**Background**
Owners of small private pools want a clean pool without hoses, a floating cable or a service contract. We sell online under our own brand and need a cordless robotic pool cleaner that scrubs and vacuums the floor, walls and waterline. It travels by parcel. Most returns in this trade come from leaks, transport damage and machines that stop climbing.

**Goals**
- Clean pools of 15 to 30 m², 1 to 2.5 m deep.
- Run three hours on the floor per charge, and recharge within four hours.
- Travel at 10 m/min or more.
- Pump at least 13 m³/h at full power.
- Hold at least 2.8 litres of dirt, or 1 kg, and catch grit of 0.25 mm and over.
- Climb walls, also with dirt on board.
- Sink by itself when put in level, and drain when lifted.
- Let the owner empty the filter without tools and change worn scrubbing surfaces with a screwdriver.

**Constraints**
- Volume: 30,000 a year.
- Size: at most 550 long, 440 wide and 300 mm high. Mass: at most 13 kg dry.
- Power: at most 110 W.
- Protection: IP68 at 2.5 m, in chlorinated water and sun. Every unit must be proved tight before it is packed.
- Lifting: 200 N by hand, with water still inside.
- Safety: no child's finger may reach the turning pump, with the filter in or out. The machine must be unable to start or charge while packed or stored.
- Shipping: it arrives ready to run and survives parcel handling.
- Supply: 100 to 240 V mains charger with a European plug.
- Cost: €180 ex works with charger, for a shop price near €650.

---

**What holds a robot on a wall**

The hard case is the wall, not the floor. There the robot hangs by friction, so its weight in water must be small and something must press it on. I aim for about 4 N of weight when flooded, using three foam floats, and send the pump's jet straight out of the top. At 16.5 m³/h through a duct of 60 bore, the jet gives 1000 × 0.00458 × 1.62 = 7.4 N. Suction under a bare inlet would add about 4 N. The friction needed would then be 4/11 = 0.36, but only with an empty basket: 1 kg of sand adds 6 N, and the need would rise to 10/11 = 0.9.

A soft skirt under the chassis, open towards the brushes, therefore spreads the suction over the whole underside. Four screws and ten studs hold it, and its lip ends 2 above the ground. The mouth in front is 281 x 20, and the leaks bring the opening to about 74 cm². Water enters at 0.00458/(0.6 × 0.0074) = 1.03 m/s, which takes 500 × 1.03² = 530 Pa. Behind the scraper, which throttles the leaks, I expect 380 Pa. Over both areas the suction is 0.0185 × 530 + 0.07 × 380 = 36 N. With the jet, 43 N press the robot on. Allowing 2 N for the lip's drag, a full basket needs a friction of (10 + 2)/43 = 0.28.

A rearward jet would help the robot up but leave only the suction to press it on, and that may fall to about 4 N where the skirt leaks, over a step or a hollow. Backing down there, the tracks would have to overcome 7.4 − 4 = 3.4 N, which asks for a friction of 0.85. The outlet therefore goes on top, over a vertical pump, and the jet still presses where the skirt leaks.

**Where the dirt goes**

Water enters a slot of 182 x 20.8 behind the brushes, lifts a silicone flap and fills a basket. It leaves through 180 micron mesh toward the pump at the rear. The basket stands ahead of the motors. If it stood on the motor box, whose roof is at 108, the dome above it would reach about 335 and break the height limit.

The polypropylene basket holds about 2.4 litres under its rim, and the hollow crown of its lid adds 0.8. Dome, lid and basket lift out together by one grip. Two magnets pull the basket onto a steel plate with an estimated 20 N. The plate also serves as ballast, so one stamping does two jobs.

**One dry box**

Three separately sealed motors would mean three housings and a tightness test for each. I put both gearmotors, the pump motor, the battery and the main board into one box of flame-retardant PBT with 30 % glass. It has one gasket and three double-lip shaft seals. The 3 mm cord is squeezed to 2.5.

A relief valve opens at 0.6 bar, in case a cell vents, and its port serves the leak test. At that pressure the box's hood pulls on its twelve M4 screws with about 0.06 × 213 × 125 / 12 = 133 N each, so they go into brass inserts. Water at 2.5 m presses inward with only 0.25 bar.

**Three motors for seven moving things**

Four wheels, two brushes and an impeller have to turn, and the cost aim doesn't allow a motor for each. Each rear wheel carries a 75-tooth ring gear, driven by a 17-tooth acetal pinion. The track takes the motion to the front wheel, whose own ring gear turns a brush. A separate brush motor would add a seal, an inverter and a lead. The price is that the brushes stop when the tracks do.

A gearmotor of 0.8 N m gives 0.8 × 75/17 = 3.5 N m at the wheel, rated 3 after losses. A brush at an estimated 0.3 N m takes 1.3 of that. Climbing with 1 kg of sand takes about 0.5 a side, the skirt's drag included. Driving the wheel directly would need a gearhead four times as strong, and its shaft would carry the track's pull. Here a stub axle on the chassis carries it.

At the current limit the wheel gets 6 N m, or 80 N at the teeth. Over 6.5 mm of engaged face that is 80/(6.5 × 2 × 0.3) = 21 MPa at the tooth root, a third of acetal's yield of about 65. Wear and fatigue in sandy water are to be tested.

**A track without a tensioner**

The TPU track is moulded as a loop 10 mm shorter than its path. Stretched 0.9 % over a section of 40 x 3.5, at an assumed 30 MPa, each run pulls about 37 N. Peak drive is 6/0.082 = 73 N, just what takes the slack run to zero. But stretched TPU relaxes, so that run will later hang loose at the peak. If teeth then skip in test, the loop must be moulded shorter. A sprung tensioner would cost more pieces and collect sand. Teeth inside every second lug engage 23 notches in each wheel.

**Brushes that the owner can renew**

Each brush is 105 across and presses 1.2 into the floor. Its TPU mat wraps round an ABS roller. A holder with two screws clamps both edges, so a worn mat comes off in place.

**The pump and its guard**

The three-blade impeller of glass-filled nylon is 66 across with a pitch of 40. At 2,800 rpm it would sweep 21.8 m³/h without slip; I expect 16.5 at 0.17 N m. The motor is rated 0.2 N m, so a clogged filter uses up the margin. With the basket out, 36 bars round the intake leave gaps of about 5 mm. From above, the blades lie nearly 60 below the grille.

**Battery and wiring**

Fourteen 18650 cells give 131 Wh. Seven would give half, or 1.5 hours on the floor. Motors at rated current take 24 × (3 + 2 × 0.7) = 106 W. With every motor at its limit the current is 7.1 A, under the 7.5 A fuse.

Four sealed sockets on the box serve the side sensors, the panel and the charging port; plugs of different kinds can't be swapped. No cable crosses a moving joint. A magnetic cap in the underside closes a reed switch, and the battery's protection board then blocks both running and charging. The robot ships with this cap in.

**Air in, water out**

Trapped air would float so light a robot. Small vents open the nose, the lid and the rear housing. Four notches at the top of the skirt let out the air under the chassis; without them about 0.18 litres could stay there and, with what may stay inside, float the robot. Two rubber flaps under the tail drain the hull, and suction shuts them in use.

**Materials and tools**

At 30,000 a year, moulds pay for nearly every structural piece. The chassis is ABS, and the white outside is ASA, for the sun. Dome and rear housing are polycarbonate, which suits parcel knocks. Wheels and pinions are acetal, which runs wet without grease. The larger mouldings mostly have walls of about 3 to 3.5, with draft on ribs and bosses. Ballast is stamped, and the brush shafts are turned from stainless bar.

**Building and servicing it**

Ballast, scraper, skirt and drain flaps go into the chassis first, then the closed and tested motor box, the basket's guide and the brushes. The shell follows, with its panel already potted. Wheels, tracks and side covers go on from the sides. The outer leads are plugged through the open hump before impeller, float and rear housing close it. Two screws free the housing, and four more the pump cover, so a jammed impeller can be reached. The battery is a workshop job.

**Check against the brief**

- Size: met, about 497 x 395 x 265 mm with the tracks fitted.
- Mass: not shown. 11.5 kg is planned against 13; to be summed from the pieces and weighed.
- Speed: met at 24 V, 22.7 rpm × 0.513 m = 11.6 m/min. At the pack's lowest 21 V about 10.2 remain; to be tested, with a higher cut-off if it falls short.
- Pool area: to be tested. Brushes 0.25 m wide sweep 0.25 × 11.6 × 180 = 520 m² in three hours, 17 times the largest floor.
- Floor time: to be tested. 131 Wh / 43 W = 3.0 h, so the controller throttles the pump there. Nothing is left for ageing: the average must fall or the pack grow. At 110 W the pack lasts 1.2 h.
- Recharge: 5.2 Ah / 2.5 A = 2.1 h plus the final taper; to be tested.
- Power: open. At rated current 106 W for the motors leaves 4 W for electronics; to be tested. At their limits the motors take 24 × 7.1 = 170 W, so the controller must cap the total at 110 W, which isn't in the model yet.
- Flow: 16.5 m³/h expected; to be tested with the skirt on, which takes about 0.005 bar.
- Dirt: met, 3.2 litres or 1 kg, with 0.18 mm mesh.
- Climbing: to be tested, empty and with 1 kg of sand. At a friction of 0.36 the sand asks for a press of (10 + 2)/0.36 = 33 N. The 43 N expected fall to that at 14.4 m³/h, so a clogging filter may end the climb. Over a step or a hollow the skirt leaks, and the friction needed may rise to 0.9 there. Wet tracks can't be counted on for that, so the lip must be made to follow such ground.
- Waterline: not shown. The nose loses its lift as it leaves the water, and the mouth may draw air; how high the robot can climb has to be worked out and tested.
- Sinking: to be tested. About 0.37 litres of air may stay inside, and 4/9.8 = 0.41 would float it. The pockets between the ribs under the motor box can alone hold 0.2; if it floats, the foam must shrink.
- Draining: to be tested.
- Owner's service: met, filter without tools and mats with a screwdriver.
- Tightness: each box is tested at 0.5 bar, twice the pressure at depth, but from inside, while water loads the shaft seals from outside. Before it is built in, each box is therefore also tested at a vacuum of 0.25 bar, drawn through the same port, which loads the seals as the water does. Seals at depth and their life are to be tested.
- Lifting at 200 N: 20 N on average on each of ten shell screws, more on the front ones; they and the handle are to be tested.
- Finger safety: to be tested with a probe, at grille and guard.
- Storage lock: met while the cap is in its socket.
- Parcel handling: to be tested. The magnets hold the 0.75 kg lift-out unit only to 20/(0.75 × 9.8) = 2.7 g, so a pad in the carton must hold the dome down; it isn't drawn yet.
- Pool water: the ballast's 430 steel, chosen for its magnetism and price, may stain in chlorine. That stays open until it is coated or you agree to the stains. Acetal, nitrile and polycarbonate are to be aged in chlorine and sun.
- Supply: met by the bought charger, 100 to 240 V with a CEE 7/7 plug.
- Cost: not costed; parts, moulds and assembly must be priced against the €180 before release.

design.py (build123d, millimetres) builds the pieces and their assembly, and ends with product, the parts list, where each made piece names the folder of its shop programs. Its other words: bodies: what moves as one, the first standing still; joins: how the copies of a body hold; joints: a tree, each at 0 in the pose drawn; holds_by: the pair that keeps a setting, or hand, or load; stops: copies that meet at the end of a range; couples: gears, screws, belts and cables; rolls: how it runs on the floor; springs: their two ends; cables: drawn only; order: each copy with the way it comes from, and how far; show: about six seconds of the product at work; comes_out: pulls right out; along: threaded on before the wire is fixed; beside: lies by the product; in_place: wound, tied or threaded where it sits; limbs: a latch, tab or flap that bends as part of its piece; yearly: how many are made in a year; spec: the ratings, loads, sizes and flows of such a product; drives: what moves each axis; tools: tool points with their payload. Part 1 of 3:

FILE: design.py
"""Cordless tracked pool cleaner. x runs to the right, y to the rear, z up; the origin lies on the floor midway between the axles."""

from functools import cache
from math import acos, atan2, copysign, cos, degrees, hypot, pi, radians, sin, sqrt, tan

from build123d import *


# Mouldings
WALL = 3.5  # chassis, shell and motor box
THIN = 3  # lids, covers, wheels and the basket
RIB = 2
DRAFT = 0.6  # degrees, on ribs, bosses and bores
GAP = 0.5  # at seams between pieces that part
SNUG = 0.15  # at the seams of the suction room; narrower than the mesh, they pass a twentieth of the flow
VENT = 4.5  # the air leaves the high places of nose and lid, so that the robot sinks
BOSS, PILOT, CLEAR = 7.6, 2.8, 3.9  # for 3.5 thread-forming screws
SMALL_BOSS, SMALL_PILOT, SMALL_CLEAR = 6.5, 2.3, 3.2  # for 2.9 thread-forming screws
WELL = 9  # takes a screw's head and the driver
HOOK_L, HOOK_W, HOOK_T, HOOK_X, BARB = 8, 3.2, 1.5, 4, 0.85  # trims and inlays snap into the wells

# Tracks
AXLE_Y, AXLE_Z = 156, 87
TRACK_X, TRACK_W = 154, 40
WHEEL_R, BELT = 80, 3.5
TRACK_HALF = AXLE_Y - 2.5  # moulded 10 short, so that each run pulls about 37 N and stays taut to the drive's peak
LUGS, NOTCHES = 102, 23  # at one pitch round the track, and round each wheel
LUG_FOOT, LUG_TOP = 8.4, 6.4
TOOTH_X, TOOTH_W, TOOTH_H, TOOTH_FOOT, TOOTH_TOP = 179, 10.5, 4.5, 7, 5.5  # a tooth inside every second lug

# Wheels
WHEEL_X, WHEEL_END, WEB_X, RIM_T = 155, 190, 165, 2.5
BEARING_BORE, BEARING_D, BEARING_W = 25, 47, 12  # ISO 15 size 6005
BEARING_X = WEB_X + THIN
CAP_X, CAP_D, AXLE_PILOT = BEARING_X + BEARING_W, 30, 3.9
COVER_X, COVER_FLAT_R = 195, 71
COVER_SCREW_R, COVER_SCREW_ANGLE, COVER_SEAT_X = 38, -43, 179  # under the trim's arms
STAR = [(26, -26), (70, -28), (56, -46)]  # radius and angle of an arm's root, tip and heel
STAR_HOLLOW = [(14, -38), (39, -40), (32, -52)]
TRIM_H = 2.5
ACCESS_R, ACCESS_D = 64, 10  # the shell's screws are reached through the web

# Gears
MODULE, RING_TEETH, PINION_TEETH, GEAR_W, BACKLASH = 2, 75, 17, 8, 0.4
GEAR_CENTRES = MODULE * (RING_TEETH - PINION_TEETH) / 2
DRIVE_ANGLE, BRUSH_ANGLE = 10, 38  # under the level of the axles
DRIVE_Y, DRIVE_Z = AXLE_Y - GEAR_CENTRES * cos(radians(DRIVE_ANGLE)), AXLE_Z - GEAR_CENTRES * sin(radians(DRIVE_ANGLE))
BRUSH_Y, BRUSH_Z = -AXLE_Y - GEAR_CENTRES * cos(radians(BRUSH_ANGLE)), AXLE_Z - GEAR_CENTRES * sin(radians(BRUSH_ANGLE))
SHAFT_D, SHAFT_FLATS, SHAFT_END, SHAFT_CHAMFER, SHAFT_TAPPED = 8, 6, 134, 0.5, 11  # motor and brush shafts
RUN_OUT, COUPLING_PLAY = 3, 0.2  # the ramp that leads a seal's lips off the flats; the play of a drive pinion on its shaft
HUB_X, HUB_D, PINION_X, PINION_W = 118, 15, 156.5, 7
BUSH_D, BUSH_L, BUSH_FLANGE, BUSH_X = 17, 12, 23, 155  # ISO 3547 flanged bush 15 x 17 x 12

# Brushes
BRUSH_R = 52.5  # each fin bends 1.2 as it passes the floor
MAT_FROM, MAT_TO, MAT_R, MAT_STRETCH = 5.2, 127.8, 33, 1.3
FINS, FIN_ROOT, FIN_TIP, FIN_BEVEL = 20, 3.4, 2, 4
MAT_MID, MAT_LAND, MAT_EDGE = (MAT_FROM + MAT_TO) / 2, 32, 4  # the flat under the holder, and each edge from the seam's middle
TAB_PITCH, TAB_L, TAB_W, TAB_H = 38, 18, 4, 4.5
HOLDER_X, HOLDER_W, HOLDER_T = MAT_LAND - 0.3, 15, 2.5  # it squeezes both edges of the mat
ROLLER_R, ROLLER_T, FLANGE_R, FLANGE_T = 30, 2.5, 34, 2.2
ROLLER_HUB_FROM = 98
FLOOD_HOLES, FLOOD_D, FLOOD_R = 6, 10, 19.5  # at both ends, so that the rollers fill and drain
EYE_HALF, EYE_D, ARM_T = 10.5, 15, 4  # centre bracket

# Chassis
FLOOR_Z, FLOOR_FRONT, FLOOR_REAR = 20, -138, 185
FLOOR_TOP = FLOOR_Z + WALL
SLOPE_END = 20  # degrees under the rear axle, where the tail's slope meets the cheek
SIDE_X, SIDE_IN = 143, 138.5
BULKHEAD_Y, BULKHEAD_Z = -126, 125
INLET_HALF, INLET_Y, THROAT_Z, THROAT_WALL = 91, (-98.3, -77.5), 59, 2.4
LEDGE_Y, LEDGE_HOLES, BRACKET_X = -133, (80, 120), 40
BRACKET_PEG, PEG_D, PEG_H = (26, LEDGE_Y), 4, 7  # locate the brush bracket
FLOOR_SEAM_Y = -35
RIBBED_HALF, RIBBED_Y, RIBBED_R, RIBBED_PITCH, CROSS_RIBS = 125, (-8, 160), 18, 7, (46, 81, 116)
SCRAPER_SCREW, SCRAPER_Y, SCRAPER_KNEE, SCRAPER_TIP, SCRAPER_Z, SCRAPER_SLITS = (25, -71), -65, 90, (130, -88), 9, (17.5, 53, 88)
SCRAPER_STUD, STUD_HOLE = (118, -80.6), 4
FLOOR_SKIRT_X, FLOOR_SKIRT_Y, FLOOR_SKIRT_Z = 135.5, (-136, 173.5), 2  # the line of its screws and studs, from its front end to its rear run, and the edge of its lip
FLOOR_SKIRT_SCREWS = [(FLOOR_SKIRT_X, -110), (FLOOR_SKIRT_X, 145)]
FLOOR_SKIRT_STUDS = [(FLOOR_SKIRT_X, -45), (FLOOR_SKIRT_X, 20), (FLOOR_SKIRT_X, 85), (95, FLOOR_SKIRT_Y[1]), (35, FLOOR_SKIRT_Y[1])]
FLOOR_SKIRT_VENTS = (-70, 158)
DRAIN_X, DRAIN_Y, DRAIN_W, DRAIN_L, DRAIN_EARS = 93.5, 198, 68, 26, 79
DRAIN_WINDOWS, DRAIN_PITCH, DRAIN_BAR = 4, 15, 3  # the bars between the windows carry each flap against the suction
BALLAST_SCREW, BALLAST_HALF, BALLAST_Y, BALLAST_T = (100, -114), 108, (-121, -34), 3
BALLAST_CUT_HALF, BALLAST_CUT_Y = 97, (-103, -58)

# Upper shell
BODY_HALF, DECK_HALF, RIM_X = 153, 136, 146
RIM_R, DECK_R, SKIRT_R = 79, 74, 58
SKIRT_END = 205  # behind it the skirt covers the chassis' flange
DECK_Z = AXLE_Z + DECK_R
TAIL_Y, TAIL_Z, TAIL_LEAN = 214, 46, 1
NOSE_Z, NOSE_HALF = 97, 127
BROW = [(130, 139, -193, 26), (170, 162, -216, 49)]  # height, half width, front and corner radius of the sunk deck
HANDLE = [(133, 80, -201, -169, 26), (166, 87, -204, -160.5, 34)]  # height, half width, front, rear and corner radius
EYE_X, EYE_ANGLE, WINDOW_W, WINDOW_H = 108, 26, 31, 19  # nose sensors
SKIRT_SCREWS = [(-205, 128), (-148, 152), (-60, 152.5), (45, 152.5), (193, 139)]
NOSE_VENT_R, NOSE_VENT_ANGLES = 72.5, (90, 125)  # through the skirts, behind the front wheels
PANEL_Y, PANEL_HALF = (-155.5, -124.5), (104, 113)
TROUGH_HALF, TROUGH_Y, TROUGH_Z = 100, (-152.5, -127.5), 149  # the resin is poured past the board's ends
PANEL_BOARD, PANEL_BOARD_Z, PANEL_SCREW_X = (188, 22), 152.5, 80
PANEL_MID = sum(TROUGH_Y) / 2
TROUGH_LEADS, TROUGH_HOLE, POTTING = [(-90, -145), (-90, -135), (90, -145), (90, -135)], 6.5, 9.5  # the resin covers the board and its parts
LEAD, PANEL_LEAD = 4.5, 4  # sheathed leads in the water
NOTCH_X = 124  # where the panel's lead fills its notch in the baffle
WATER_SENSOR = (114, -172, 144)
PORT_X, PORT_Z, PORT_D, PORT_FLANGE, PORT_THREAD, PORT_MOUTH, TETHER = 90, 77, 48, 2, 40, (32, 13), (-26, 17)
SEAM_Y, SEAM_LEAN = 22.5, 0.28  # the lid's rear edge at the deck, and how it leans back
BRIM_Z, BRIM_RISE = 219.5, 0.215  # the dome's lower edge at y = 0, and how it rises to the rear

# Rear hump, half rings from the top down: two points of the side, the corner, the middle of the tail
TOWER = [[(103, 30, None), (92, 80, None), (62, 132, None), (0, 159, None)],
         [(103.3, 30, 225), (95, 86, 222), (69, 140, 222), (0, 164, 226)],
         [(103.6, 30, 224), (99.5, 96, 212), (82, 161, 192), (0, 177, 193)],
         [(104, 30, 222.5), (105, 107, 205), (101, 195, 165), (0, 198, 168)]]
FLANK = [TOWER[-1],
         [(121.5, 20, 186), (119.5, 113, 171), (103.5, 208, 148), (0, 210, 150)],
         [(139, 10, 150), (134, 120, 136.8), (108, 217, 125.16), (0, 219, 124.92)]]

# Lid base, half rings from the deck up: middle of the front, corner, side, fold, flank, rear
LID_Z = DECK_Z + 0.1  # suction draws the rim onto the deck
LID_RIM = 163.5
LID_VENT = (12, -108)  # under the dome
SKIRT = [[(0, -124, LID_RIM), (113, -124, LID_RIM), (127, -68, LID_RIM), (133, 8, LID_RIM), (133, 34, LID_RIM), (132.5, 60, LID_RIM)],
         [(0, -120, 169), (93, -108, 168.5), (116, -66, 170), (125, -16, 176), (125.3, 22, 178.5), (124, 60, 181)],
         [(0, -117, 181), (79, -96, 183), (100, -70, 187), (113, -42, 194), (114.5, 9, 201), (111, 60, 208)],
         [(0, -116, None), (73, -95, None), (92, -72, None), (103.5, -42, None), (105, 8, None), (98.5, 60, None)]]

# Dome and rear housing, rings from the brim up: front, rear, half width, y of the widest place, heights at front, there and rear
CANOPY = [(-133, 160, 106, -15, None, None, None),
          (-132, 159.5, 102.5, -14, 204, None, 256.5),
          (-121, 156, 93, -8, 218, 242, 259.5),
          (-93, 149, 78, 10, 238.5, 256, 261.5),
          (-40, 139, 60, 38, 256, 261.3, 263.1),
          (15, 131, 44, 68, 262.5, 263.6, 264)]
CANOPY_FULL = 2.2  # 2 would be an ellipse
PUMP_Y, GRILLE_Z, GRILLE_R, GRILLE_RINGS, GRILLE_BAR = 94, 264.5, 31, (7.5, 16, 24), 1.8
COLLAR_VENTS, COLLAR_VENT_W = 3, 6  # slots under the grille's rim
GRIP_HALF, GRIP_Y, GRIP_R = 49, 25, 10
STRIP, STRIP_END, STRIP_T = (0.35, 0.7), -96, 1.3  # the dome's trim: its edges as shares of the band's height
DOME_POSTS = [(50, -75, 225), (55, 0, 243)]
FILTER_SCREWS = [(78, -62), (78, -26)]
TAB_X, TAB_Y, TAB_Z = 56, 28, 198  # the rear housing's two screws

# Side covers
SIDE_FROM, SIDE_FACE, SIDE_END, SIDE_GAP = 156, 193.5, 113, 1.5
SIDE_SCREWS, SIDE_PEG, SIDE_SEAT_X = [(-75, 139), (12, 134), (61, 80)], (-50, 40), 160
SWOOSH_TOP = [(-2, 166), (39, 141), (82, 109)]
SWOOSH_LOW = [(76, 29), (48, 79), (20, 111), (9, 117), (-3, 119)]
CREASE = [(-113, 13), (76, 29), (120, 8)]
INLAY_DEEP, INLAY_T = 1.5, 1.8
SIDE_EYE, SIDE_WINDOW = (-51, 129), (31, 16.5)
LEAD_HOLE = 11  # passes the side sensor's plug
SENSOR_W, SENSOR_H, SENSOR_L, SENSOR_SET = 24, 13, 12, 9.2

# Motor box
BASE_Z, BASE_HALF, BASE_Y = 28, 130, (-21, 164)
BASE_TOP = BASE_Z + WALL
BASE_FEET = [(45, -16), (118, -16)]
HOOD_Z, HOOD_TOP, HOOD_HALF, HOOD_Y, HOOD_R = 34, 108, 108.5, (19.5, 148.5), 12
HOOD_FLANGE, FLANGE_H, CORD, GROOVE_W = 12, 4, 3, 3.8
FENCE_H = 7  # the base's spigot inside the gasket
HOOD_RIBS, INSERT_D, INSERT_L = (-67, 0, 67), 5, 6  # the insert's body and its hole; the knurl stands beyond it
HOOD_SCREWS = [(35, 13.5), (100, 13.5), (114.5, 55), (114.5, 128), (100, 154.5), (35, 154.5)]
HOOD_EAR = (70, 169)
MOTOR_X, MOTOR_D, GEARHEAD_L, MOTOR_L = 103.5, 42, 46, 40
MOTOR_PCD, MOTOR_SEAT, SPIGOT_D, SPIGOT_H = 35, 5, 18, 2
SEAL_D, SEAL_W, SEAL_OVER = 22, 7, 0.2  # ISO 6194: a straight seat of 22 H8, and the seal's rubber oversize
PUMP_Z, PUMP_D, PUMP_L, PUMP_SHAFT = 167, 57, 66, 37
SOCKETS, SOCKET_H, PLUG_L = [(85, 42), (85, 66)], 11.5, 17  # under the hump's opening
STEM_D, STEM_FLAT, VALVE = 12, 11, (85, 131)
RAMP_X, RAMP = 50, [(5, HOOD_Z), (5.5, 75), (24, 182)]  # the edges that lead the basket down
LEGS, LEG_Z = [(42, PUMP_Y - 30), (42, PUMP_Y + 30)], 120
PACK, PACK_Y, PAD, PAD_T = (132, 40, 69), 49, (124, 30), 6
BOARD, BOARD_Y, BOARD_Z, BOARD_T, BOARD_CORNER = (196, 66), 106, 39, 1.6, 2
BOARD_SCREWS = [(91, -11), (91, 27), (19, -24), (19, 24)]
PLUGS = {"battery": (0, 79), "motor": (7, 99), "pump": (0, 130), "side": (68, 79), "rear": (77, 131), "key": (82, 86)}
INVERTER, INVERTER_AT, SINK = (7, 5, 1), (-2.5, 12), 10  # each lies so far from its plug
KEY_X, KEY_Y, KEY_D, KEY_PEGS, KEY_PEG_D = 89, 81, 26, 35, 3.6  # socket of the magnetic safety cap
KEY_PEG_L, KEY_PEG_BORE, KEY_GRIP = 6, 2.2, 0.15  # the cap's hollow pegs pull out with about 20 N
MAGNET_D, MAGNET_T, KEY_LOOP = 15, 3, 11

# Pump
IMPELLER_Z, IMPELLER_R, IMPELLER_HUB, BLADES, BLADE_SPAN, BLADE_PITCH, BLADE_T = 190, 33, 15, 3, 85, 40, 2.4  # 16.5 m3/h with 0.17 N m when the filter is clean, 0.1 bar with 0.2 N m
DUCT_Z, DUCT_TOP, DUCT_HALF, DUCT_Y, VANES, VANE_Z = 184, 259.5, 66, (23.5, 136), 5, (216, 238)
GUARD_BARS, GUARD_W, GUARD_L = 36, 2, 17  # slots under 5 wide keep a child's finger off the impeller when the basket is out
FLOAT_TOP, FLOAT_HALF, FLOAT_Y = 243, 84, (50, 150)

# Basket
BASKET_Z, BASKET_TOP, BASKET_HALF, BASKET_Y, BASKET_R, BASKET_DRAFT, LIP = 37, 150, 114, (-106, 6), 14, 1.2, 2.5
MESH_T, MESH_LAP, MESH_BAR = 0.5, 4, 6
SIDE_MESH, REAR_MESH, TOP_MESH, MESH_Z = (74, 90), (190, 90), (132, 50), 93
CHUTE_Z, FLAP_T, FLAP_SCREWS, FLAP_Y, STRIP_SIZE = THROAT_Z + THIN, 1.5, (-70, 0, 70), -69, (180, 10, 1)
FLAP_HALF, FLAP_SPAN, FLAP_ROOT, FLAP_LIFT = 96, (-100.6, -63.5), -76, 60
BASKET_FOOT, MAGNET_SKIN, MAGNET_WELL = (70, -46), 1.2, 15.4
GUIDE_Z, GUIDE_TOP, GUIDE_END, GUIDE_SCREWS, GUIDE_ARCH = 34.5, 144, -24, [(126, -94), (126, -32)], (-86, -40, 130)
CROWN_HALF, CROWN_Y, CROWN_R, CROWN_GAP = 102, (-86, 8), 48, 4  # the filter lid's crown follows the lid base; with it the basket holds 3.2 litres
CROWN_Z, CROWN_WELL = 185, 8  # floor and bore of the wells in which the lid base's bosses stand
HINGE_X, HINGE_Y, KNUCKLE, LUG_W, LUG_R, PIN_D = 66, 16, 8, 4, 4.5, 3
LIFT, LID_SWING = 260, 169.2  # the open lid hangs with the dome's edge on the basket's foot
LATCH_Y, LATCH_Z, LATCH_HALF, LATCH_T, LATCH_SWING, PADDLE_Z, SPRING_Z = -106, 157.5, 9, 4, 18, 118, 171
SPRING_D, SPRING_WIRE, SPRING_COILS, SPRING_L, SPRING_FREE = 8, 0.9, 9, 19, 26

# Charger
CHARGER, CHARGER_AT, CHARGER_TURN = (146, 40, 32), (274, -287), -2
MAINS_PLUG_AT, CONNECTOR_AT = (30, 462), (88, 240)


def level(z):
    return Plane.XY.offset(z)


def side(x):
    """The plane across the axles at x; its sketches are drawn in y and z."""
    return Plane.YZ.offset(x)


def lean(height, angle=DRAFT):
    return height * tan(radians(angle))


def polar(r, angle, about=(0, 0)):
    return about[0] + r * cos(radians(angle)), about[1] + r * sin(radians(angle))


def paired(*spots):
    """Each spot and its twin on the other side."""
    return [(way * x, *rest) for x, *rest in spots for way in (1, -1)]


def outline(start, *steps):
    """A closed sketch: a point is a line to it, a pair of points an arc through the first to the second."""
    edges, at = [], start
    for step in (*steps, start):
        arc = isinstance(step[0], tuple)
        to = step[1] if arc else step
        if hypot(to[0] - at[0], to[1] - at[1]) > 1e-6:
            edges.append(Edge.make_three_point_arc(at, *step) if arc else Edge.make_line(at, to))
        at = to
    return Face(Wire(edges))


def oblong(xs, ys, r=0, grow=0):
    """A rectangle with round corners; a single x is its half width."""
    xs = xs if isinstance(xs, tuple) else (-xs, xs)
    with BuildSketch() as sketch:
        with Locations((sum(xs) / 2, sum(ys) / 2)):
            w, h = abs(xs[1] - xs[0]) + 2 * grow, abs(ys[1] - ys[0]) + 2 * grow
            RectangleRounded(w, h, r + grow) if r else Rectangle(w, h)
    return sketch.face()


def centred(w, h, at=(0, 0), r=0):
    return oblong((at[0] - w / 2, at[0] + w / 2), (at[1] - h / 2, at[1] + h / 2), r)


def disc(d, at=(0, 0)):
    return Pos(*at) * Face(Wire.make_circle(d / 2))


def grown(sketch, by):
    return Face(sketch.outer_wire().offset_2d(by, kind=Kind.INTERSECTION))


def prism(sketch, plane, height, draft=DRAFT):
    """The sketch drawn out from the plane, its sides leaning in by the draft."""
    way = plane.z_dir * copysign(1, height)
    solid = Solid.extrude(plane * sketch, way * abs(height))
    sides = [face for face in solid.faces() if abs(face.normal_at().dot(way)) < 0.5]
    return solid.draft(sides, Plane(plane.origin, z_dir=way), draft) if draft else solid


def across(sketch, x0, x1):
    return prism(sketch, side(x0), x1 - x0, 0)


def peg(plane, at, d, height, draft=DRAFT):
    foot = Plane(plane.from_local_coords((*at[:2], 0)), plane.x_dir, plane.z_dir * copysign(1, height))
    if not draft:
        return Solid.make_cylinder(d / 2, abs(height), foot)
    return Solid.make_cone(d / 2, d / 2 - lean(abs(height), draft), abs(height), foot)


def turned(*points):
    """A body of revolution about z, from radii and heights."""
    return Solid.revolve(Plane.XZ * outline(*points), 360, Axis.Z)


def pad(sketch, plane, height, draft=DRAFT):
    add(prism(sketch, plane, height, draft))


def pocket(sketch, plane, height, draft=DRAFT):
    add(prism(sketch, plane, height, draft), mode=Mode.SUBTRACT)


def bosses(plane, spots, d, height, draft=DRAFT):
    add([peg(plane, at, d, height, draft) for at in spots])


def bores(plane, spots, d, height, draft=0):
    add([peg(plane, at, d, height, draft) for at in spots], mode=Mode.SUBTRACT)


def pilots(plane, spots, depth, d=PILOT):
    """Cored holes for thread-forming screws."""
    bores(plane, spots, d, depth, DRAFT)


def round_z(shape, count, start=0):
    return [shape.rotate(Axis.Z, start + k * 360 / count) for k in range(count)]


def both_sides(*shapes):
    return [*shapes, *(shape.mirror(Plane.YZ) for shape in shapes)]


def skin(*stacks, ruled=()):
    """A solid lofted through stacks of rings; where one stack ends and the next begins there is a crease."""
    faces = [face for k, rings in enumerate(stacks) for face in Shell.make_loft(rings, ruled=k in ruled).faces()]
    return Solid(Shell([*faces, Face(stacks[0][0]), Face(stacks[-1][-1])])).fix()


def brim(y):
    return BRIM_Z + BRIM_RISE * y


def seam(z):
    return SEAM_Y + SEAM_LEAN * (z - DECK_Z)


def ahead_of_seam(shift=0):
    return across(outline((seam(100) + shift, 100), (seam(300) + shift, 300), (-300, 300), (-300, 100)), -200, 200)


def tail(z):
    return TAIL_Y + lean(AXLE_Z - z, TAIL_LEAN)


# ---------------------------------------------------------------- upper shell


def body_profile(r, rear=None, low=30):
    """The body seen from the side, round both axles; with rear, its tail is cut off that far inside the rear wall."""
    front, back = (-AXLE_Y, AXLE_Z), (AXLE_Y, AXLE_Z)
    nose = [(-AXLE_Y - r, low), polar(r, 180, front), (polar(r, 135, front), polar(r, 90, front)), polar(r, 90, back)]
    if rear is None:
        return outline(*nose, (polar(r, 65, back), polar(r, 40, back)), (polar(r, 20, back), polar(r, 0, back)), (AXLE_Y + r, low))
    knee = polar(r, degrees(acos((tail(133) - rear - AXLE_Y) / r)), back)
    return outline(*nose, (polar(r, 65, back), (tail(knee[1]) - rear, knee[1])), (tail(AXLE_Z) - rear, AXLE_Z), (tail(low) - rear, low))


def hump_ring(row, inset, top=False):
    inward = [(0.8, 0), (0.8, 0.15), (0.7, 0.7), (0, 0.9)]
    flat = [(x - a * inset, y - b * inset, z) for (x, y, z), (a, b) in zip(row, inward)]
    a, b, c, d = [Vector(x, y, brim(y) if top else z - 0.7 * inset) for x, y, z in flat]
    if row is FLANK[-1]:
        a, b, c, d = [Vector(p.X, p.Y, a.Z - 0.12 * (p.Y - a.Y)) for p in (a, b, c, d)]
    twin = lambda p: Vector(-p.X, p.Y, p.Z)
    return Wire([Edge.make_three_point_arc(*three) for three in ((a, b, c), (c, d, twin(c)), (twin(c), twin(b), twin(a)))] + [Edge.make_line(twin(a), a)])


def handle_funnel(grow=0):
    """The hand opening; its lower end is the lower edge of its wall."""
    rings = []
    for z, half, front, rear, r in HANDLE:
        half, front, rear, r, small = half + grow, front - grow, rear + grow, r + grow, 3 + grow
        big, low = (half - r, rear - r), (half - small, front + small)
        right = [polar(small, 270, low), polar(small, 315, low), polar(small, 0, low), polar(r, 0, big), polar(r, 45, big), polar(r, 90, big)]
        left = [(-x, y) for x, y in reversed(right)]
        rings.append(level(z) * outline(right[0], tuple(right[1:3]), right[3], tuple(right[4:]), left[0], tuple(left[1:3]), left[3], tuple(left[4:])).outer_wire())
    return Solid.make_loft(rings, ruled=True)


@cache
def shell_body(inset=0):
    """The shell's outer form, or the same so far inside it."""
    low = 30 - inset
    deck, rim = body_profile(DECK_R - inset, inset, low), body_profile(RIM_R - inset, None, low)
    stations = [(DECK_HALF + inset / 2, deck), (RIM_X + inset / 2, rim), (BODY_HALF + 2, rim)]
    stations = [(-x, profile) for x, profile in reversed(stations)] + stations
    with BuildPart() as body:
        add(Solid.make_loft([side(x) * profile.outer_wire() for x, profile in stations], ruled=True))
        sunk = Solid.make_loft([level(z) * oblong(half, (front, 0), r, inset).outer_wire() for z, half, front, r in BROW], ruled=True)
        nose = across(rim & oblong((-300, -AXLE_Y - 4), (0, 200)), -RIM_X - 3, RIM_X + 3)
        add(nose - sunk)  # the handle bar stands proud of the deck
        half = BODY_HALF - inset + lean(AXLE_Z - 10)
        add(prism(oblong(half, (-300, 300)), level(10), 170), mode=Mode.INTERSECT)
        hump = skin([hump_ring(row, inset, row is TOWER[0]) for row in TOWER], [hump_ring(row, inset) for row in FLANK])
        behind = across(outline((tail(100) - inset, 100), (tail(200) - inset, 200), (300, 200), (300, 100)), -200, 200)
        add(hump - ahead_of_seam() - behind)
    return body.solid()


def deck_opening():
    _, corner, mid, fold, *_ = [(x - LIP - 0.5, y) for x, y, _ in SKIRT[0]]
    front, rear = corner[1] + LIP, SEAM_Y + 4
    right = [(corner[0], front), (mid, (fold[0] - 1, rear))]
    return outline(*right, (1 - fold[0], rear), ((-mid[0], mid[1]), (-corner[0], front)))


def eye_plane(way):
    """The seat of a nose sensor's bezel; its z points forward."""
    y, z = polar(RIM_R, 180 - EYE_ANGLE, (-AXLE_Y, AXLE_Z))
    return Plane((way * EYE_X, y, z), (1, 0, 0), (0, -1, 0))


def port_plane():
    return Plane((PORT_X, tail(PORT_Z), PORT_Z), (-1, 0, 0), (0, cos(radians(TAIL_LEAN)), sin(radians(TAIL_LEAN))))


def skirt_x(z):
    return BODY_HALF - lean(z - AXLE_Z)


def wall_x(z):
    """The inner face of the chassis' side wall."""
    return SIDE_IN + lean(z)


def skirt_arch(grow=0):
    """What is left open under a side skirt."""
    return body_profile(SKIRT_R + grow) & outline((-300, 0), (SKIRT_END + grow + 3, 0), (SKIRT_END + grow - 3, 200), (-300, 200))


def nose_vents():
    return [polar(NOSE_VENT_R, angle, (-AXLE_Y, AXLE_Z)) for angle in NOSE_VENT_ANGLES]


def make_upper_shell():
    with BuildPart() as room:
        add(shell_body(WALL))
        add(handle_funnel(THIN), mode=Mode.SUBTRACT)
        pocket(oblong(TROUGH_HALF, TROUGH_Y, 3, WALL), level(DECK_Z), TROUGH_Z - WALL - DECK_Z)
        baffle, top = (BULKHEAD_Y - 1.5, BULKHEAD_Y + 1.3), DECK_Z + 3  # it closes on the bulkhead, the walls and their flanges
        pocket(oblong(wall_x(top) - SNUG, baffle), level(top), BULKHEAD_Z + SNUG - top)
        pocket(oblong(BODY_HALF, baffle), level(top), DECK_Z - WALL - GAP + SNUG - top)
        bores(level(TROUGH_Z), paired((PANEL_SCREW_X, PANEL_MID)), SMALL_BOSS, -7.5, DRAFT)
        bores(level(DECK_Z), [WATER_SENSOR], SMALL_BOSS + 0.4, WATER_SENSOR[2] - DECK_Z, DRAFT)
    with BuildPart() as shell:
        add(shell_body())
        add(room.part, mode=Mode.SUBTRACT)
        apron = prism(oblong(wall_x(AXLE_Z) - SNUG, (200, 230)), level(AXLE_Z), TAIL_Z - AXLE_Z)  # fills the tail from wall to wall
        add(prism(oblong(200, (-300, 300)), level(AXLE_Z), -80, 0) - apron, mode=Mode.SUBTRACT)
        add(both_sides(prism(skirt_arch(), side(BODY_HALF + 1), RIM_X - BODY_HALF, 2)), mode=Mode.SUBTRACT)  # side skirts
        pocket(oblong(NOSE_HALF + 11, (-260, -225)), level(AXLE_Z - 1), 4, 5)  # arch over the brushes
        pocket(oblong(NOSE_HALF + 6, (-260, -220)), level(AXLE_Z), NOSE_Z - AXLE_Z, 35)
        add(handle_funnel(), mode=Mode.SUBTRACT)
        pocket(deck_opening(), level(DECK_Z + 0.01), -WALL - 0.5, 0)
        pocket(oblong(TROUGH_HALF, TROUGH_Y, 3), level(DECK_Z), TROUGH_Z - DECK_Z)  # for the panel board
        bosses(level(TROUGH_Z), paired((PANEL_SCREW_X, PANEL_MID)), SMALL_BOSS, PANEL_BOARD_Z - TROUGH_Z)
        pilots(level(PANEL_BOARD_Z), paired((PANEL_SCREW_X, PANEL_MID)), -8.7, SMALL_PILOT)
        bores(level(TROUGH_Z), TROUGH_LEADS, TROUGH_HOLE, -WALL)
        pilots(level(WATER_SENSOR[2]), [WATER_SENSOR], 12, SMALL_PILOT)
        pocket(centred(PANEL_LEAD + 0.3, 8, (-NOTCH_X, BULKHEAD_Y)), level(BULKHEAD_Z), PANEL_LEAD + SNUG, 2)
        for way in (1, -1):
            pocket(centred(WINDOW_W, WINDOW_H, r=3), eye_plane(way).offset(8), -20, 0)
            bores(side(way * (RIM_X + 2.5)), SKIRT_SCREWS, CLEAR, way * 6)
            bores(side(way * (RIM_X + 2.5)), nose_vents(), VENT, way * 6)
        bores(port_plane().offset(1), [(0, 0)], PORT_THREAD + 0.3, -5)
        bores(port_plane().offset(1), [TETHER], STUD_HOLE, -5)
    return shell.part


def make_panel_strip():
    (front, rear), (narrow, wide) = PANEL_Y, PANEL_HALF
    with BuildPart() as strip:
        with BuildSketch() as face:
            add(outline((-narrow, front), (narrow, front), (wide, rear), (-wide, rear)))
            fillet(face.vertices().group_by(Axis.Y)[0], 5)
        pad(face.face(), level(DECK_Z), LID_RIM - DECK_Z, 4)
        pad(oblong(TROUGH_HALF, TROUGH_Y, 3, -0.2), level(DECK_Z), -2)  # locating rim
        pocket(oblong(TROUGH_HALF, TROUGH_Y, 3, -1.6), level(DECK_Z - 2), 2)
    return strip.part


def nose_drum(grow, half=40):
    """The shell's round nose, as a bezel sees it."""
    return eye_plane(0).to_local_coords(peg(side(-half), (-AXLE_Y, AXLE_Z), 2 * (RIM_R + grow), 2 * half, 0))


def make_sensor_bezel():
    """Lines a nose window and carries its sensor; z points forward."""
    with BuildPart() as bezel:
        add(prism(centred(WINDOW_W + 4, WINDOW_H + 4, r=5), level(-8), 16, 1) - nose_drum(0.05))
        pad(centred(WINDOW_W - 0.1, WINDOW_H - 0.1, r=3), level(7), -22)
        add(nose_drum(1.1), mode=Mode.INTERSECT)
        pocket(centred(WINDOW_W - 2.4, WINDOW_H - 2.4, r=3), level(7), -15, 9)
        pocket(centred(SENSOR_W + 0.4, SENSOR_H + 0.4, r=1.2), level(-15), 15 - SENSOR_SET)
        pocket(centred(SENSOR_W - 2, SENSOR_H - 2, r=1), level(-10), 3, 0)
    return bezel.part


# ---------------------------------------------------------------- dome, lid base and rear housing


def egg(front, rear, half, widest, full, steps=12):
    """Points of the right half of an oval, from its front to its rear."""
    points = []
    for k in range(steps + 1):
        c, s = -cos(pi * k / steps), sin(pi * k / steps)
        r = (abs(c) ** full + abs(s) ** full) ** (-1 / full)
        points.append((half * r * s, widest + r * c * (rear - widest if c > 0 else widest - front)))
    return points


def canopy_points():
    rings = []
    for front, rear, half, widest, *heights in CANOPY:
        known = [(y, z) for y, z in zip((front, widest, rear), heights) if z]

        def height(y):
            total = 0
            for yk, zk in known:
                for other, _ in known:
                    zk *= 1 if other == yk else (y - other) / (yk - other)
                total += zk
            return total if known else brim(y)

        rings.append([Vector(x, y, height(y)) for x, y in egg(front, rear, half, widest, CANOPY_FULL)])
    return rings + [[Vector(x, y, GRILLE_Z) for x, y in egg(PUMP_Y - GRILLE_R, PUMP_Y + GRILLE_R, GRILLE_R, PUMP_Y, 2)]]


def along_ring(ring, k):
    return (ring[k + 1] - ring[k - 1]).normalized() if 0 < k < len(ring) - 1 else Vector(1 if k == 0 else -1, 0, 0)


def oval(ring):
    reach = [Vector((ring[1] - ring[0]).length, 0, 0), Vector(-(ring[-1] - ring[-2]).length, 0, 0)]
    right = Edge.make_spline(ring, reach, parameters=list(range(len(ring))), scale=False)
    return Wire([right, right.mirror(Plane.YZ)])


def in_plane(ring, by):
    """A flat ring, widened within its own plane."""
    up = Vector(1, 0, 0).cross(ring[-1] - ring[0]).normalized()
    return [p + along_ring(ring, k).cross(up) * by for k, p in enumerate(ring)]


@cache
def canopy(inset=0):
    rings = canopy_points()
    inner = [[p - along_ring(ring, k).cross(rings[i + 1][k] - rings[i - 1][k]).normalized() * inset for k, p in enumerate(ring)] for i, ring in enumerate(rings[:-1]) if i]
    wires = [oval(ring) for ring in (in_plane(rings[0], -inset), *inner, [p - Vector(0, 0, inset) for p in rings[-1]])]
    return skin(wires[:2], wires[1:], ruled=[0])


def make_dome():
    with BuildPart() as dome:
        add(canopy())
        add(canopy(THIN), mode=Mode.SUBTRACT)
        for x, y, z in paired(*DOME_POSTS):
            add(peg(level(z), (x, y), BOSS - 0.6, 30, -DRAFT) & canopy(THIN / 2))
            add(peg(level(z), (x, y), PILOT, 30) & canopy(THIN), mode=Mode.SUBTRACT)
        add(ahead_of_seam(-SNUG), mode=Mode.INTERSECT)
        pocket(oblong(GRIP_HALF, (GRIP_Y, 90), GRIP_R), level(270), -20, 3)
    return dome.part


def band(share, by):
    foot, top = canopy_points()[:2]
    ring = [a + (b - a) * share for a, b in zip(foot, top)]
    rise = (ring[3].Z - ring[0].Z) / (ring[3].Y - ring[0].Y)
    return oval(in_plane([Vector(p.X, p.Y, ring[0].Z + rise * (p.Y - ring[0].Y)) for p in ring], by))


def make_dome_trim():
    low, high = STRIP
    with BuildPart() as trim:
        add(skin([band(low, STRIP_T + 0.1), band(high, STRIP_T + 0.1)], ruled=[0]))
        add(skin([band(low - 0.1, 0.1), band(high + 0.1, 0.1)], ruled=[0]), mode=Mode.SUBTRACT)
        pocket(oblong(150, (STRIP_END, 200)), level(180), 100, 0)
    return trim.part


def skirt_ring(row, inset, z=None):
    inward = [(0, 1), (0.75, 0.85), (0.85, 0.35), (0.9, 0.1), (0.9, 0), (0.9, 0)]
    top = row is SKIRT[-1]
    flat = [(x - a * inset, y + b * inset, height) for (x, y, height), (a, b) in zip(row, inward)]
    right = [Vector(x, y, z or (brim(y) - inset if top else height - 0.7 * inset)) for x, y, height in flat]
    left = [Vector(-p.X, p.Y, p.Z) for p in right]
    runs = [[left[1], right[0], right[1]], right[1:4], right[3:], [right[5], left[5]], left[:2:-1], left[3:0:-1]]
    return Wire([Edge.make_spline(run, parameters=list(range(len(run)))) for run in runs])


@cache
def lid_body(inset=0):
    rings = [skirt_ring(row, inset) for row in SKIRT]
    return skin([skirt_ring(SKIRT[0], inset, LID_Z - inset), rings[0]], rings, ruled=[0])


def make_lid_base():
    with BuildPart() as base:
        add(lid_body())
        add(lid_body(THIN), mode=Mode.SUBTRACT)
        add(ahead_of_seam(-SNUG), mode=Mode.INTERSECT)
        for x, y, z in paired(*DOME_POSTS):  # hollow posts for the dome's screws
            bosses(level(z), [(x, y)], WELL + 4, brim(y) - z - 1.2, -1)
            bores(level(z - THIN), [(x, y)], WELL - 0.6, brim(y) - z - 3, -1)
            bores(level(z), [(x, y)], CLEAR, -THIN)
        for x, y in paired(*FILTER_SCREWS):
            bosses(level(CROWN_Z), [(x, y)], BOSS - 0.4, brim(y) - CROWN_Z - 1.2, -DRAFT)
            pilots(level(CROWN_Z), [(x, y)], brim(y) - CROWN_Z - THIN)
        bores(level(brim(LID_VENT[1]) - 2 * THIN), paired(LID_VENT), VENT, 3 * THIN)
    return base.part


def make_rear_housing():
    with BuildPart() as housing:
        add(canopy())
        add(canopy(THIN) - ahead_of_seam(THIN), mode=Mode.SUBTRACT)
        add(ahead_of_seam(), mode=Mode.SUBTRACT)
        mouth, bore = level(DUCT_TOP - 5), 2 * (GRILLE_R - 1 + THIN + SNUG)
        vents = [Pos(0, PUMP_Y) * slot for slot in round_z(prism(centred(COLLAR_VENT_W, 8, (0, -bore / 2)), mouth, 13), COLLAR_VENTS)]
        add([part & canopy(THIN / 2) for part in (peg(mouth, (0, PUMP_Y), bore + 4, 12, -DRAFT) - [peg(mouth, (0, PUMP_Y), bore, 13), *vents]).solids()])  # collar that closes round the duct
        bores(mouth, [(0, PUMP_Y)], bore + 1.6, 1.6, 30)
        with BuildSketch() as slots:
            with Locations((0, PUMP_Y)):
                Circle(GRILLE_R - 0.5)
                for r in reversed(GRILLE_RINGS):
                    Circle(r + GRILLE_BAR / 2, mode=Mode.SUBTRACT)
                    Circle(r - GRILLE_BAR / 2)
                with PolarLocations(0, 3, 30):
                    Rectangle(GRILLE_R, GRILLE_BAR, align=(Align.MIN, Align.CENTER), mode=Mode.SUBTRACT)
        add([prism(slot, level(GRILLE_Z + 1), -THIN - 2, 0) for slot in slots.faces()], mode=Mode.SUBTRACT)
        top = brim(seam(230)) + 3
        for x in (TAB_X, -TAB_X):  # tongues for its two screws, and ribs that hold the float down
            foot = [(TAB_Y - 4.5, TAB_Z), (seam(TAB_Z) + THIN, TAB_Z), (seam(top) + THIN, top), (seam(top), top), (seam(TAB_Z + THIN), TAB_Z + THIN), (TAB_Y - 4.5, TAB_Z + THIN)]
            add(across(outline(*foot), x - 9, x + 9) & prism(centred(16, 60, (x, TAB_Y)), level(top), TAB_Z - top))
            bores(level(TAB_Z), [(x, TAB_Y)], CLEAR, THIN)
            add(prism(centred(1.4, 24, (x, PUMP_Y - 10)), level(FLOAT_TOP), 24, -DRAFT) & canopy(THIN / 2))
    return housing.part


# ---------------------------------------------------------------- tracks and wheels; z runs outward along the axle, x up


def track_stations():
    """A place on the belt's inner face for each lug, at one pitch along the belt's middle: its y points outward."""
    middle, places = WHEEL_R + BELT / 2, []
    pitch, wrap = (4 * TRACK_HALF + 2 * pi * middle) / LUGS, pi * middle / 2
    for half in (0, 180):
        for k in range(LUGS // 2):
            along = (k - NOTCHES / 2) * pitch  # from the crown of the wheel
            wrapped = max(-wrap, min(wrap, along))
            places.append(Rot(0, 0, half) * Pos(0, TRACK_HALF) * Rot(0, 0, degrees(wrapped / middle)) * Pos(wrapped - along, WHEEL_R))
    return places


def track_loop(r):
    return outline((r, -TRACK_HALF), (r, TRACK_HALF), ((0, TRACK_HALF + r), (-r, TRACK_HALF)), (-r, -TRACK_HALF), ((0, -TRACK_HALF - r), (r, -TRACK_HALF)))


def make_track():
    reach = AXLE_Z - WHEEL_R
    lug = outline((-LUG_FOOT / 2, BELT - 0.5), (LUG_FOOT / 2, BELT - 0.5), (LUG_TOP / 2, reach), (-LUG_TOP / 2, reach))
    tooth = outline((-TOOTH_FOOT / 2, 0.5), (-TOOTH_TOP / 2, -TOOTH_H), (TOOTH_TOP / 2, -TOOTH_H), (TOOTH_FOOT / 2, 0.5))
    with BuildPart() as track:
        with BuildSketch(level(TRACK_X)):
            add(track_loop(WHEEL_R + BELT))
            add([place * lug for place in track_stations()])
            add(track_loop(WHEEL_R), mode=Mode.SUBTRACT)
        extrude(amount=TRACK_W)
        edge = level(TRACK_X + TRACK_W + 1)
        add(prism(track_loop(WHEEL_R + BELT + 0.3), edge, -TRACK_W - 2, -30), mode=Mode.INTERSECT)  # the lugs' outer ends are bevelled
        add([prism(place * tooth, level(TOOTH_X), TOOTH_W, 0) for place in track_stations()[::2]])
    return track.part


def gear_outline(teeth, root, tip, thicker):
    """An involute spur gear of 20 degrees with a tooth on +x; a ring gear is cut with it."""
    pitch = MODULE * teeth / 2
    base = pitch * cos(radians(20))
    roll = lambda r: tan(acos(base / r)) - acos(base / r)
    half = lambda r: degrees((pi * MODULE / 2 + thicker) / (2 * pitch) + roll(pitch) - roll(max(r, base)))
    low, steps = max(root, base), []
    for k in range(teeth):
        at, mid = k * 360 / teeth, (low + tip) / 2
        steps += [polar(low, at - half(low)), (polar(mid, at - half(mid)), polar(tip, at - half(tip))), (polar(tip, at), polar(tip, at + half(tip))),
                  (polar(mid, at + half(mid)), polar(low, at + half(low))), polar(root, at + half(root)), (polar(root, at + 180 / teeth), polar(root, at + 360 / teeth - half(root)))]
    return outline(polar(root, -half(root)), *steps)


def cover_screws():
    return [polar(COVER_SCREW_R, COVER_SCREW_ANGLE + 120 * k) for k in range(3)]


def cover_wells():
    """A plane at the mouth of each well; its x points to the barb."""
    return [Plane((*at, COVER_X), (*at, 0), (0, 0, 1)) for at in cover_screws()]


def hook(well):
    """A sprung hook that goes down a screw's well, and a rib that faces it. Its catch slopes, so that a blade prises it off."""
    back, tip = HOOK_X - HOOK_T, -HOOK_L - 1.8
    arm = outline((back, 0), (back + 0.2, tip), (HOOK_X, tip), (HOOK_X + BARB, -HOOK_L - 0.5), (HOOK_X + BARB, -HOOK_L - 0.35), (HOOK_X, 0.25 - HOOK_L), (HOOK_X, 0))
    finger = prism(arm, Plane.XZ.offset(-HOOK_W), 2 * HOOK_W, 0) & prism(centred(WELL + 4, HOOK_W), level(0), tip)
    return [well.location * solid for solid in (finger.solid(), prism(centred(1.6, 2, (1.05 - WELL / 2, 0)), level(0), -THIN, 2))]


def hook_slot(well, deep):
    """Cored from behind through the well's wall; the hook catches at its end."""
    return prism(oblong((HOOK_X - 0.5, WELL - 1), (-HOOK_W / 2 - 0.6, HOOK_W / 2 + 0.6)), well.offset(-deep), deep - HOOK_L + 0.25)


def make_wheel():
    ring, seat, inner = MODULE * RING_TEETH / 2, BEARING_D / 2, WHEEL_R - RIM_T
    out, back = lean(WHEEL_END - BEARING_X), lean(WEB_X - WHEEL_X)
    with BuildPart() as wheel:
        add(turned((seat - 2.5, WEB_X), (inner, WEB_X), (inner + back, WHEEL_X), (WHEEL_R - back, WHEEL_X), (WHEEL_R, WEB_X), (WHEEL_R, BEARING_X), (WHEEL_R - out, WHEEL_END),
                   (inner + out, WHEEL_END), (inner, BEARING_X), (seat + 3.1, BEARING_X), (seat + 2.9, CAP_X + 1), (seat + 0.7, CAP_X + 1), (seat + 0.08, CAP_X), (seat - 0.04, BEARING_X), (seat - 2.5, BEARING_X)))
        gaps = gear_outline(RING_TEETH, ring - 0.85 * MODULE, ring + 1.2 * MODULE, BACKLASH / 2)
        pad(disc(2 * inner + 1) - gaps, level(WEB_X), -GEAR_W, 0)  # ring gear
        add(round_z(prism(oblong((seat + 1.5, inner + 1), (-RIB / 2, RIB / 2)), level(BEARING_X), 9), 9, COVER_SCREW_ANGLE))
        bosses(level(BEARING_X), cover_screws(), BOSS, COVER_SEAT_X - BEARING_X)
        pilots(level(COVER_SEAT_X), cover_screws(), BEARING_X - COVER_SEAT_X)
        bores(level(WEB_X), [polar(ACCESS_R, COVER_SCREW_ANGLE + 60 + 120 * k) for k in range(3)], ACCESS_D, THIN)
        notch = prism(oblong((inner - 2, WHEEL_R + 2), (-TOOTH_FOOT / 2 - 0.4, TOOTH_FOOT / 2 + 0.4)), level(WHEEL_END), TOOTH_X - 0.5 - WHEEL_END, 1)
        add(round_z(notch, NOTCHES), mode=Mode.SUBTRACT)  # for the track's teeth
    return wheel.part


def make_wheel_cover():
    under, seat = COVER_X - THIN, BEARING_D / 2
    with BuildPart() as cover:
        add(turned((0, COVER_X), (COVER_FLAT_R, COVER_X), (WHEEL_R - 0.3, COVER_X - 2.6), (WHEEL_R - 0.2, WHEEL_END), (WHEEL_R - 3.2, WHEEL_END), (COVER_FLAT_R - 0.4, under), (0, under)))
        add(turned((seat - 0.2, under), (seat - 0.4, CAP_X), (seat - 2.2, CAP_X), (seat - 2.4, under)))  # holds the bearing's outer ring
        bosses(level(under), cover_screws(), WELL + 4, COVER_SEAT_X - under)
        bores(level(COVER_X), cover_screws(), WELL, COVER_SEAT_X + THIN - COVER_X, DRAFT)
        bores(level(COVER_SEAT_X), cover_screws(), CLEAR, THIN)
        add([hook_slot(well, COVER_X - COVER_SEAT_X) for well in cover_wells()], mode=Mode.SUBTRACT)
    return cover.part


def star(arm):
    return outline(*[polar(r, angle - 120 * k) for k in range(3) for r, angle in arm])


def make_wheel_trim():
    with BuildPart() as trim:
        pad(star(STAR), level(COVER_X), TRIM_H, 20)
        pocket(star(STAR_HOLLOW), level(COVER_X + TRIM_H), -0.8, 30)
        for well in cover_wells():
            add(hook(well))
    return trim.part


def make_axle_cap():
    inside = BEARING_BORE / 2 - THIN
    with BuildPart() as cap:
        add(turned((2.6, 0), (inside - 2.2, 0), (inside - 2.1, -2), (inside - 0.5, -2), (inside - 0.2, -1.5), (inside - 0.2, 0), (CAP_D / 2, 0), (CAP_D / 2 - 0.1, THIN - 0.5), (CAP_D / 2 - 0.6, THIN), (2.6, THIN)))
    return cap.part


def flatted(play=0.0):
    """The shafts' section, with a flat on +x and on -x."""
    return disc(SHAFT_D + play) & oblong((SHAFT_FLATS + play) / 2, (-SHAFT_D, SHAFT_D))


def keyed(plane, depth):
    """A cored seat for a flatted shaft: it grips at its floor, and its mouth has a lead-in."""
    pocket(flatted(2 * lean(depth)), plane, depth)
    bores(plane, [(0, 0)], SHAFT_D + 1.4, 0.5, 45)


def make_pinion():
    """Its straight journal runs in a bush. On a brush it is screwed to the shaft; on a gearmotor it floats on the flats as a coupling, between the bush and the wheel's web."""
    pitch, end, r = MODULE * PINION_TEETH / 2, PINION_X + PINION_W, HUB_D / 2 - 0.1
    with BuildPart() as pinion:
        pad(gear_outline(PINION_TEETH, pitch - 1.25 * MODULE, pitch + MODULE, -BACKLASH / 2), level(PINION_X), PINION_W, 0)
        add(turned((0, HUB_X), (r - 0.9, HUB_X), (r - 0.4, HUB_X + 0.6), (r - 0.1, SIDE_X - 0.5), (r, SIDE_X), (r, PINION_X), (r + 3, PINION_X), (r + 3, PINION_X + 1), (0, PINION_X + 1)))
        add(both_sides(prism(oblong((r - 0.15, r + 1), (-3, 3)), level(HUB_X), PINION_X - HUB_X, 0)), mode=Mode.SUBTRACT)  # two flats keep the parting line off the bush
        bores(level(end), [(0, 0)], 2 * (pitch - 2.5 * MODULE), THIN - PINION_W, 1)
        bores(level(end), [(0, 0)], WELL + 0.4, SHAFT_END + THIN - end, DRAFT)
        keyed(level(HUB_X), SHAFT_END - HUB_X)
        bores(level(SHAFT_END), [(0, 0)], 4.3, THIN)
    return pinion.part


# ---------------------------------------------------------------- side covers


def side_outline(inset=0, end=SIDE_END):
    """The field between the wheels, inside the track."""
    field = oblong(end, (AXLE_Z - WHEEL_R + 1 + inset, AXLE_Z + WHEEL_R - 1 - inset))
    return field - [disc(2 * (WHEEL_R + SIDE_GAP) + min(inset, 1), (y, AXLE_Z)) for y in (AXLE_Y, -AXLE_Y)]


def swoosh():
    (top, *sweep), (knee, *low) = SWOOSH_TOP, SWOOSH_LOW
    return outline((-130, 175), (top[0] - 15, 175), top, tuple(sweep), (130, 60), (130, 3.2), knee, tuple(low[:2]), tuple(low[2:]), (-130, low[-1][1]))


def side_wells(way=1):
    return [Plane((way * (SIDE_FACE - INLAY_DEEP), y, z), (0, 0, 1 if z > AXLE_Z else -1), (way, 0, 0)) for y, z in SIDE_SCREWS]


def make_side_cover():
    under, sunk = SIDE_FACE - WALL, SIDE_FACE - INLAY_DEEP
    rim = side_outline(TOOTH_H + 0.3, SIDE_END - 9)
    (y0, z0), (y1, z1), (y2, z2) = CREASE
    with BuildPart() as cover:
        pad(side_outline(), side(under), WALL, 2)
        pad(rim, side(under), SIDE_FROM - under)
        pocket(grown(rim, -THIN + 0.2), side(SIDE_FROM), under - SIDE_FROM)
        facet = Plane((SIDE_FACE, y0, z0), (0, y1 - y0, z1 - z0), Vector(0, y1 - y0, z1 - z0).cross(Vector(-1.5, y2 - y0, z2 - z0)) * -1)
        add(prism(oblong((-20, 260), (-40, 5)), facet, 4, 0), mode=Mode.SUBTRACT)  # the lower edge is bent in
        pocket(swoosh(), side(sunk), 3, 0)
        bosses(side(under), SIDE_SCREWS, WELL + 4.4, SIDE_SEAT_X - under)
        bores(side(sunk), SIDE_SCREWS, WELL, SIDE_SEAT_X + THIN - sunk, DRAFT)
        bores(side(SIDE_SEAT_X), SIDE_SCREWS, CLEAR, THIN)
        add([hook_slot(well, sunk - SIDE_SEAT_X) for well in side_wells()], mode=Mode.SUBTRACT)
        bosses(side(under), [SIDE_PEG], 4.4, SIDE_SEAT_X - 4 - under)  # locating peg
        pad(centred(SENSOR_W + 4.6, SENSOR_H + 4.6, SIDE_EYE, 3), side(under), SIDE_FACE - SENSOR_L - RIB - under)
        pocket(centred(SENSOR_W + 0.5, SENSOR_H + 0.5, SIDE_EYE, 1.2), side(SIDE_FACE), -SENSOR_L)
        bores(side(SIDE_FACE - SENSOR_L), [SIDE_EYE], LEAD_HOLE, -RIB)
    return cover.part

def make_side_inlay():
    sunk = SIDE_FACE - INLAY_DEEP
    with BuildPart() as inlay:
        pad(grown(swoosh(), -0.2) & side_outline(), side(sunk), INLAY_T, 0)
        pocket(centred(SENSOR_W + 0.5, SENSOR_H + 0.5, SIDE_EYE, 1.2), side(sunk), INLAY_T, 0)
        pocket(centred(*SIDE_WINDOW, SIDE_EYE, 1), side(sunk + INLAY_T), -0.4, 10)
        for well in side_wells():
            add(hook(well))
    return inlay.part


def make_side_float():
    """Fills a side cover and grips its bosses. The three floats leave the flooded robot about 4 N of weight in water, midway between the axles; the jet and the suction inside the floor skirt, about 43 N, hold that on a wall."""
    under = side(SIDE_FACE - WALL)
    deep = SIDE_FROM - SIDE_FACE + WALL
    field = oblong(SIDE_END - 23, (AXLE_Z - WHEEL_R + 9, AXLE_Z + WHEEL_R - 9)) - [disc(2 * (WHEEL_R + SIDE_GAP + THIN + 1), (y, AXLE_Z)) for y in (AXLE_Y, -AXLE_Y)]
    with BuildPart() as block:
        pad(field, under, deep, 0.6)
        bores(under, SIDE_SCREWS, WELL + 3.6, deep, DRAFT)
        bores(under, [SIDE_PEG], BOSS + 1.8, deep, DRAFT)
        pocket(centred(SENSOR_W + 5.2, SENSOR_H + 5.2, SIDE_EYE, 3), under, deep)
    return block.part


def make_left_side_cover():
    with BuildPart() as cover:
        mirror(make_side_cover(), Plane.YZ)
    return cover.part


def make_left_side_inlay():
    with BuildPart() as inlay:
        mirror(make_side_inlay(), Plane.YZ)
    return inlay.part


# ---------------------------------------------------------------- brushes; z runs outward along their axis


def roller_r(z):
    return ROLLER_R - lean(MAT_TO - z)


def along_seam(count):
    """Places on the seam at the tabs' pitch: three for the tabs, two for the screws between them."""
    return [(0, MAT_MID + (k - (count - 1) / 2) * TAB_PITCH) for k in range(count)]


def flood_holes():
    return [polar(FLOOD_R, k * 360 / FLOOD_HOLES) for k in range(FLOOD_HOLES)]


def mat_bore():
    return peg(level(MAT_TO), (0, 0), 2 * roller_r(MAT_TO) - MAT_STRETCH, MAT_FROM - MAT_TO)


def make_brush_mat():
    """Wraps round the roller: both edges go under the holder, and the three tabs of one edge stand through its slits."""
    fin = outline((MAT_R - 1, -FIN_ROOT / 2), (BRUSH_R + 1, -FIN_TIP / 2), (BRUSH_R + 1, FIN_TIP / 2), (MAT_R - 1, FIN_ROOT / 2))
    tongues = [oblong((1.2 - MAT_EDGE, MAT_R), (z - TAB_L / 2 - 2, z + TAB_L / 2 + 2), 1) for _, z in along_seam(3)]
    with BuildPart() as mat:
        with BuildSketch(level(MAT_FROM)):
            Circle(MAT_R)
            add(oblong((MAT_LAND, MAT_R + 1), (-MAT_R, MAT_R)), mode=Mode.SUBTRACT)
            add(round_z(fin, FINS)[1:])
        extrude(amount=MAT_TO - MAT_FROM)
        tips = [(MAT_R + 5, MAT_FROM), (BRUSH_R, MAT_FROM + FIN_BEVEL), (BRUSH_R, MAT_TO - FIN_BEVEL), (MAT_R + 5, MAT_TO)]
        add(turned((0, MAT_FROM), *tips, (0, MAT_TO)), mode=Mode.INTERSECT)
        add(mat_bore(), mode=Mode.SUBTRACT)
        pocket(oblong(MAT_EDGE, (0, MAT_TO + 5)) - tongues, side(MAT_LAND), -5, 1)
        for at in along_seam(3):
            pad(centred(TAB_W, TAB_L, at, 1), side(MAT_LAND), TAB_H, 3)
    return mat.part


def make_mat_holder():
    """Two screws release it, so that the owner changes a worn mat in place."""
    with BuildPart() as holder:
        pad(centred(HOLDER_W, MAT_TO - MAT_FROM - 1, (0, MAT_MID), 2), side(HOLDER_X), HOLDER_T, 3)
        for at in along_seam(3):
            pocket(centred(TAB_W + 0.4, TAB_L + 0.4, at, 1.2), side(HOLDER_X), HOLDER_T, 1)
        bores(side(HOLDER_X), along_seam(2), SMALL_CLEAR, HOLDER_T)
    return holder.part


def make_brush_roller():
    face, web, mouth, collar = MAT_TO + 0.2 + FLANGE_T, HUB_X - THIN, MAT_FROM - 0.2, HUB_D / 2 + 0.6
    wall = lambda z: roller_r(z) - ROLLER_T
    with BuildPart() as roller:
        add(turned((roller_r(mouth), mouth), (roller_r(MAT_TO + 0.2), MAT_TO + 0.2), (FLANGE_R, MAT_TO + 0.2), (FLANGE_R - 0.04, face), (wall(face), face), (wall(HUB_X), HUB_X),
                   (collar + 2.4, HUB_X), (collar + 2.1, SIDE_IN), (collar + 0.3, SIDE_IN), (collar, HUB_X), (0, HUB_X), (0, ROLLER_HUB_FROM), (6.6, ROLLER_HUB_FROM), (6.8, web),
                   (wall(mouth) - lean(web - mouth) + 0.9, web), (wall(mouth) + 0.9, mouth)))
        bosses(side(ROLLER_R - 2), along_seam(2), SMALL_BOSS, HOLDER_X - ROLLER_R + 2)
        pilots(side(HOLDER_X), along_seam(2), -7, SMALL_PILOT)
        bores(level(web), flood_holes(), FLOOD_D, THIN, DRAFT)
        add(round_z(prism(oblong((collar + 1.5, wall(face) + 1), (-0.9, 0.9)), level(HUB_X), 10), 6, 30))
        keyed(level(ROLLER_HUB_FROM), HUB_X - ROLLER_HUB_FROM)
    return roller.part


def make_roller_cap():
    mouth, floor, recess = MAT_FROM - 0.2, EYE_HALF + 0.3, EYE_D / 2 + 2
    bore = roller_r(mouth) - ROLLER_T + 0.9 + 0.03
    with BuildPart() as cap:
        add(turned((recess + 0.2, mouth - FLANGE_T), (FLANGE_R - 0.04, mouth - FLANGE_T), (FLANGE_R, mouth), (bore, mouth), (bore - lean(8), mouth + 8), (bore - 0.7, mouth + 9), (bore - 1.8, mouth + 9),
                   (bore - 2, mouth), (recess + 2.3, mouth), (recess + 2.1, floor + ROLLER_T), (6.5, floor + ROLLER_T), (6.3, floor + 10), (SHAFT_D / 2 + 0.08, floor + 10), (SHAFT_D / 2 + 0.18, floor + 0.5),
                   (SHAFT_D / 2 + 0.7, floor), (recess, floor)))
        bores(level(mouth), flood_holes(), FLOOD_D, -FLANGE_T, DRAFT)
    return cap.part


# ---------------------------------------------------------------- chassis


def slope_top():
    return polar(RIM_R, -SLOPE_END, (AXLE_Y, AXLE_Z))


def slope_angle():
    y, z = slope_top()
    return degrees(atan2(z - FLOOR_Z, y - FLOOR_REAR))


def slope_z(y):
    return FLOOR_Z + lean(y - FLOOR_REAR, slope_angle())


def slope_plane(x=0):
    """The underside of the tail at a drain; its z points out of the chassis."""
    return Plane((x, DRAIN_Y, slope_z(DRAIN_Y)), (1, 0, 0), (0, sin(radians(slope_angle())), -cos(radians(slope_angle()))))
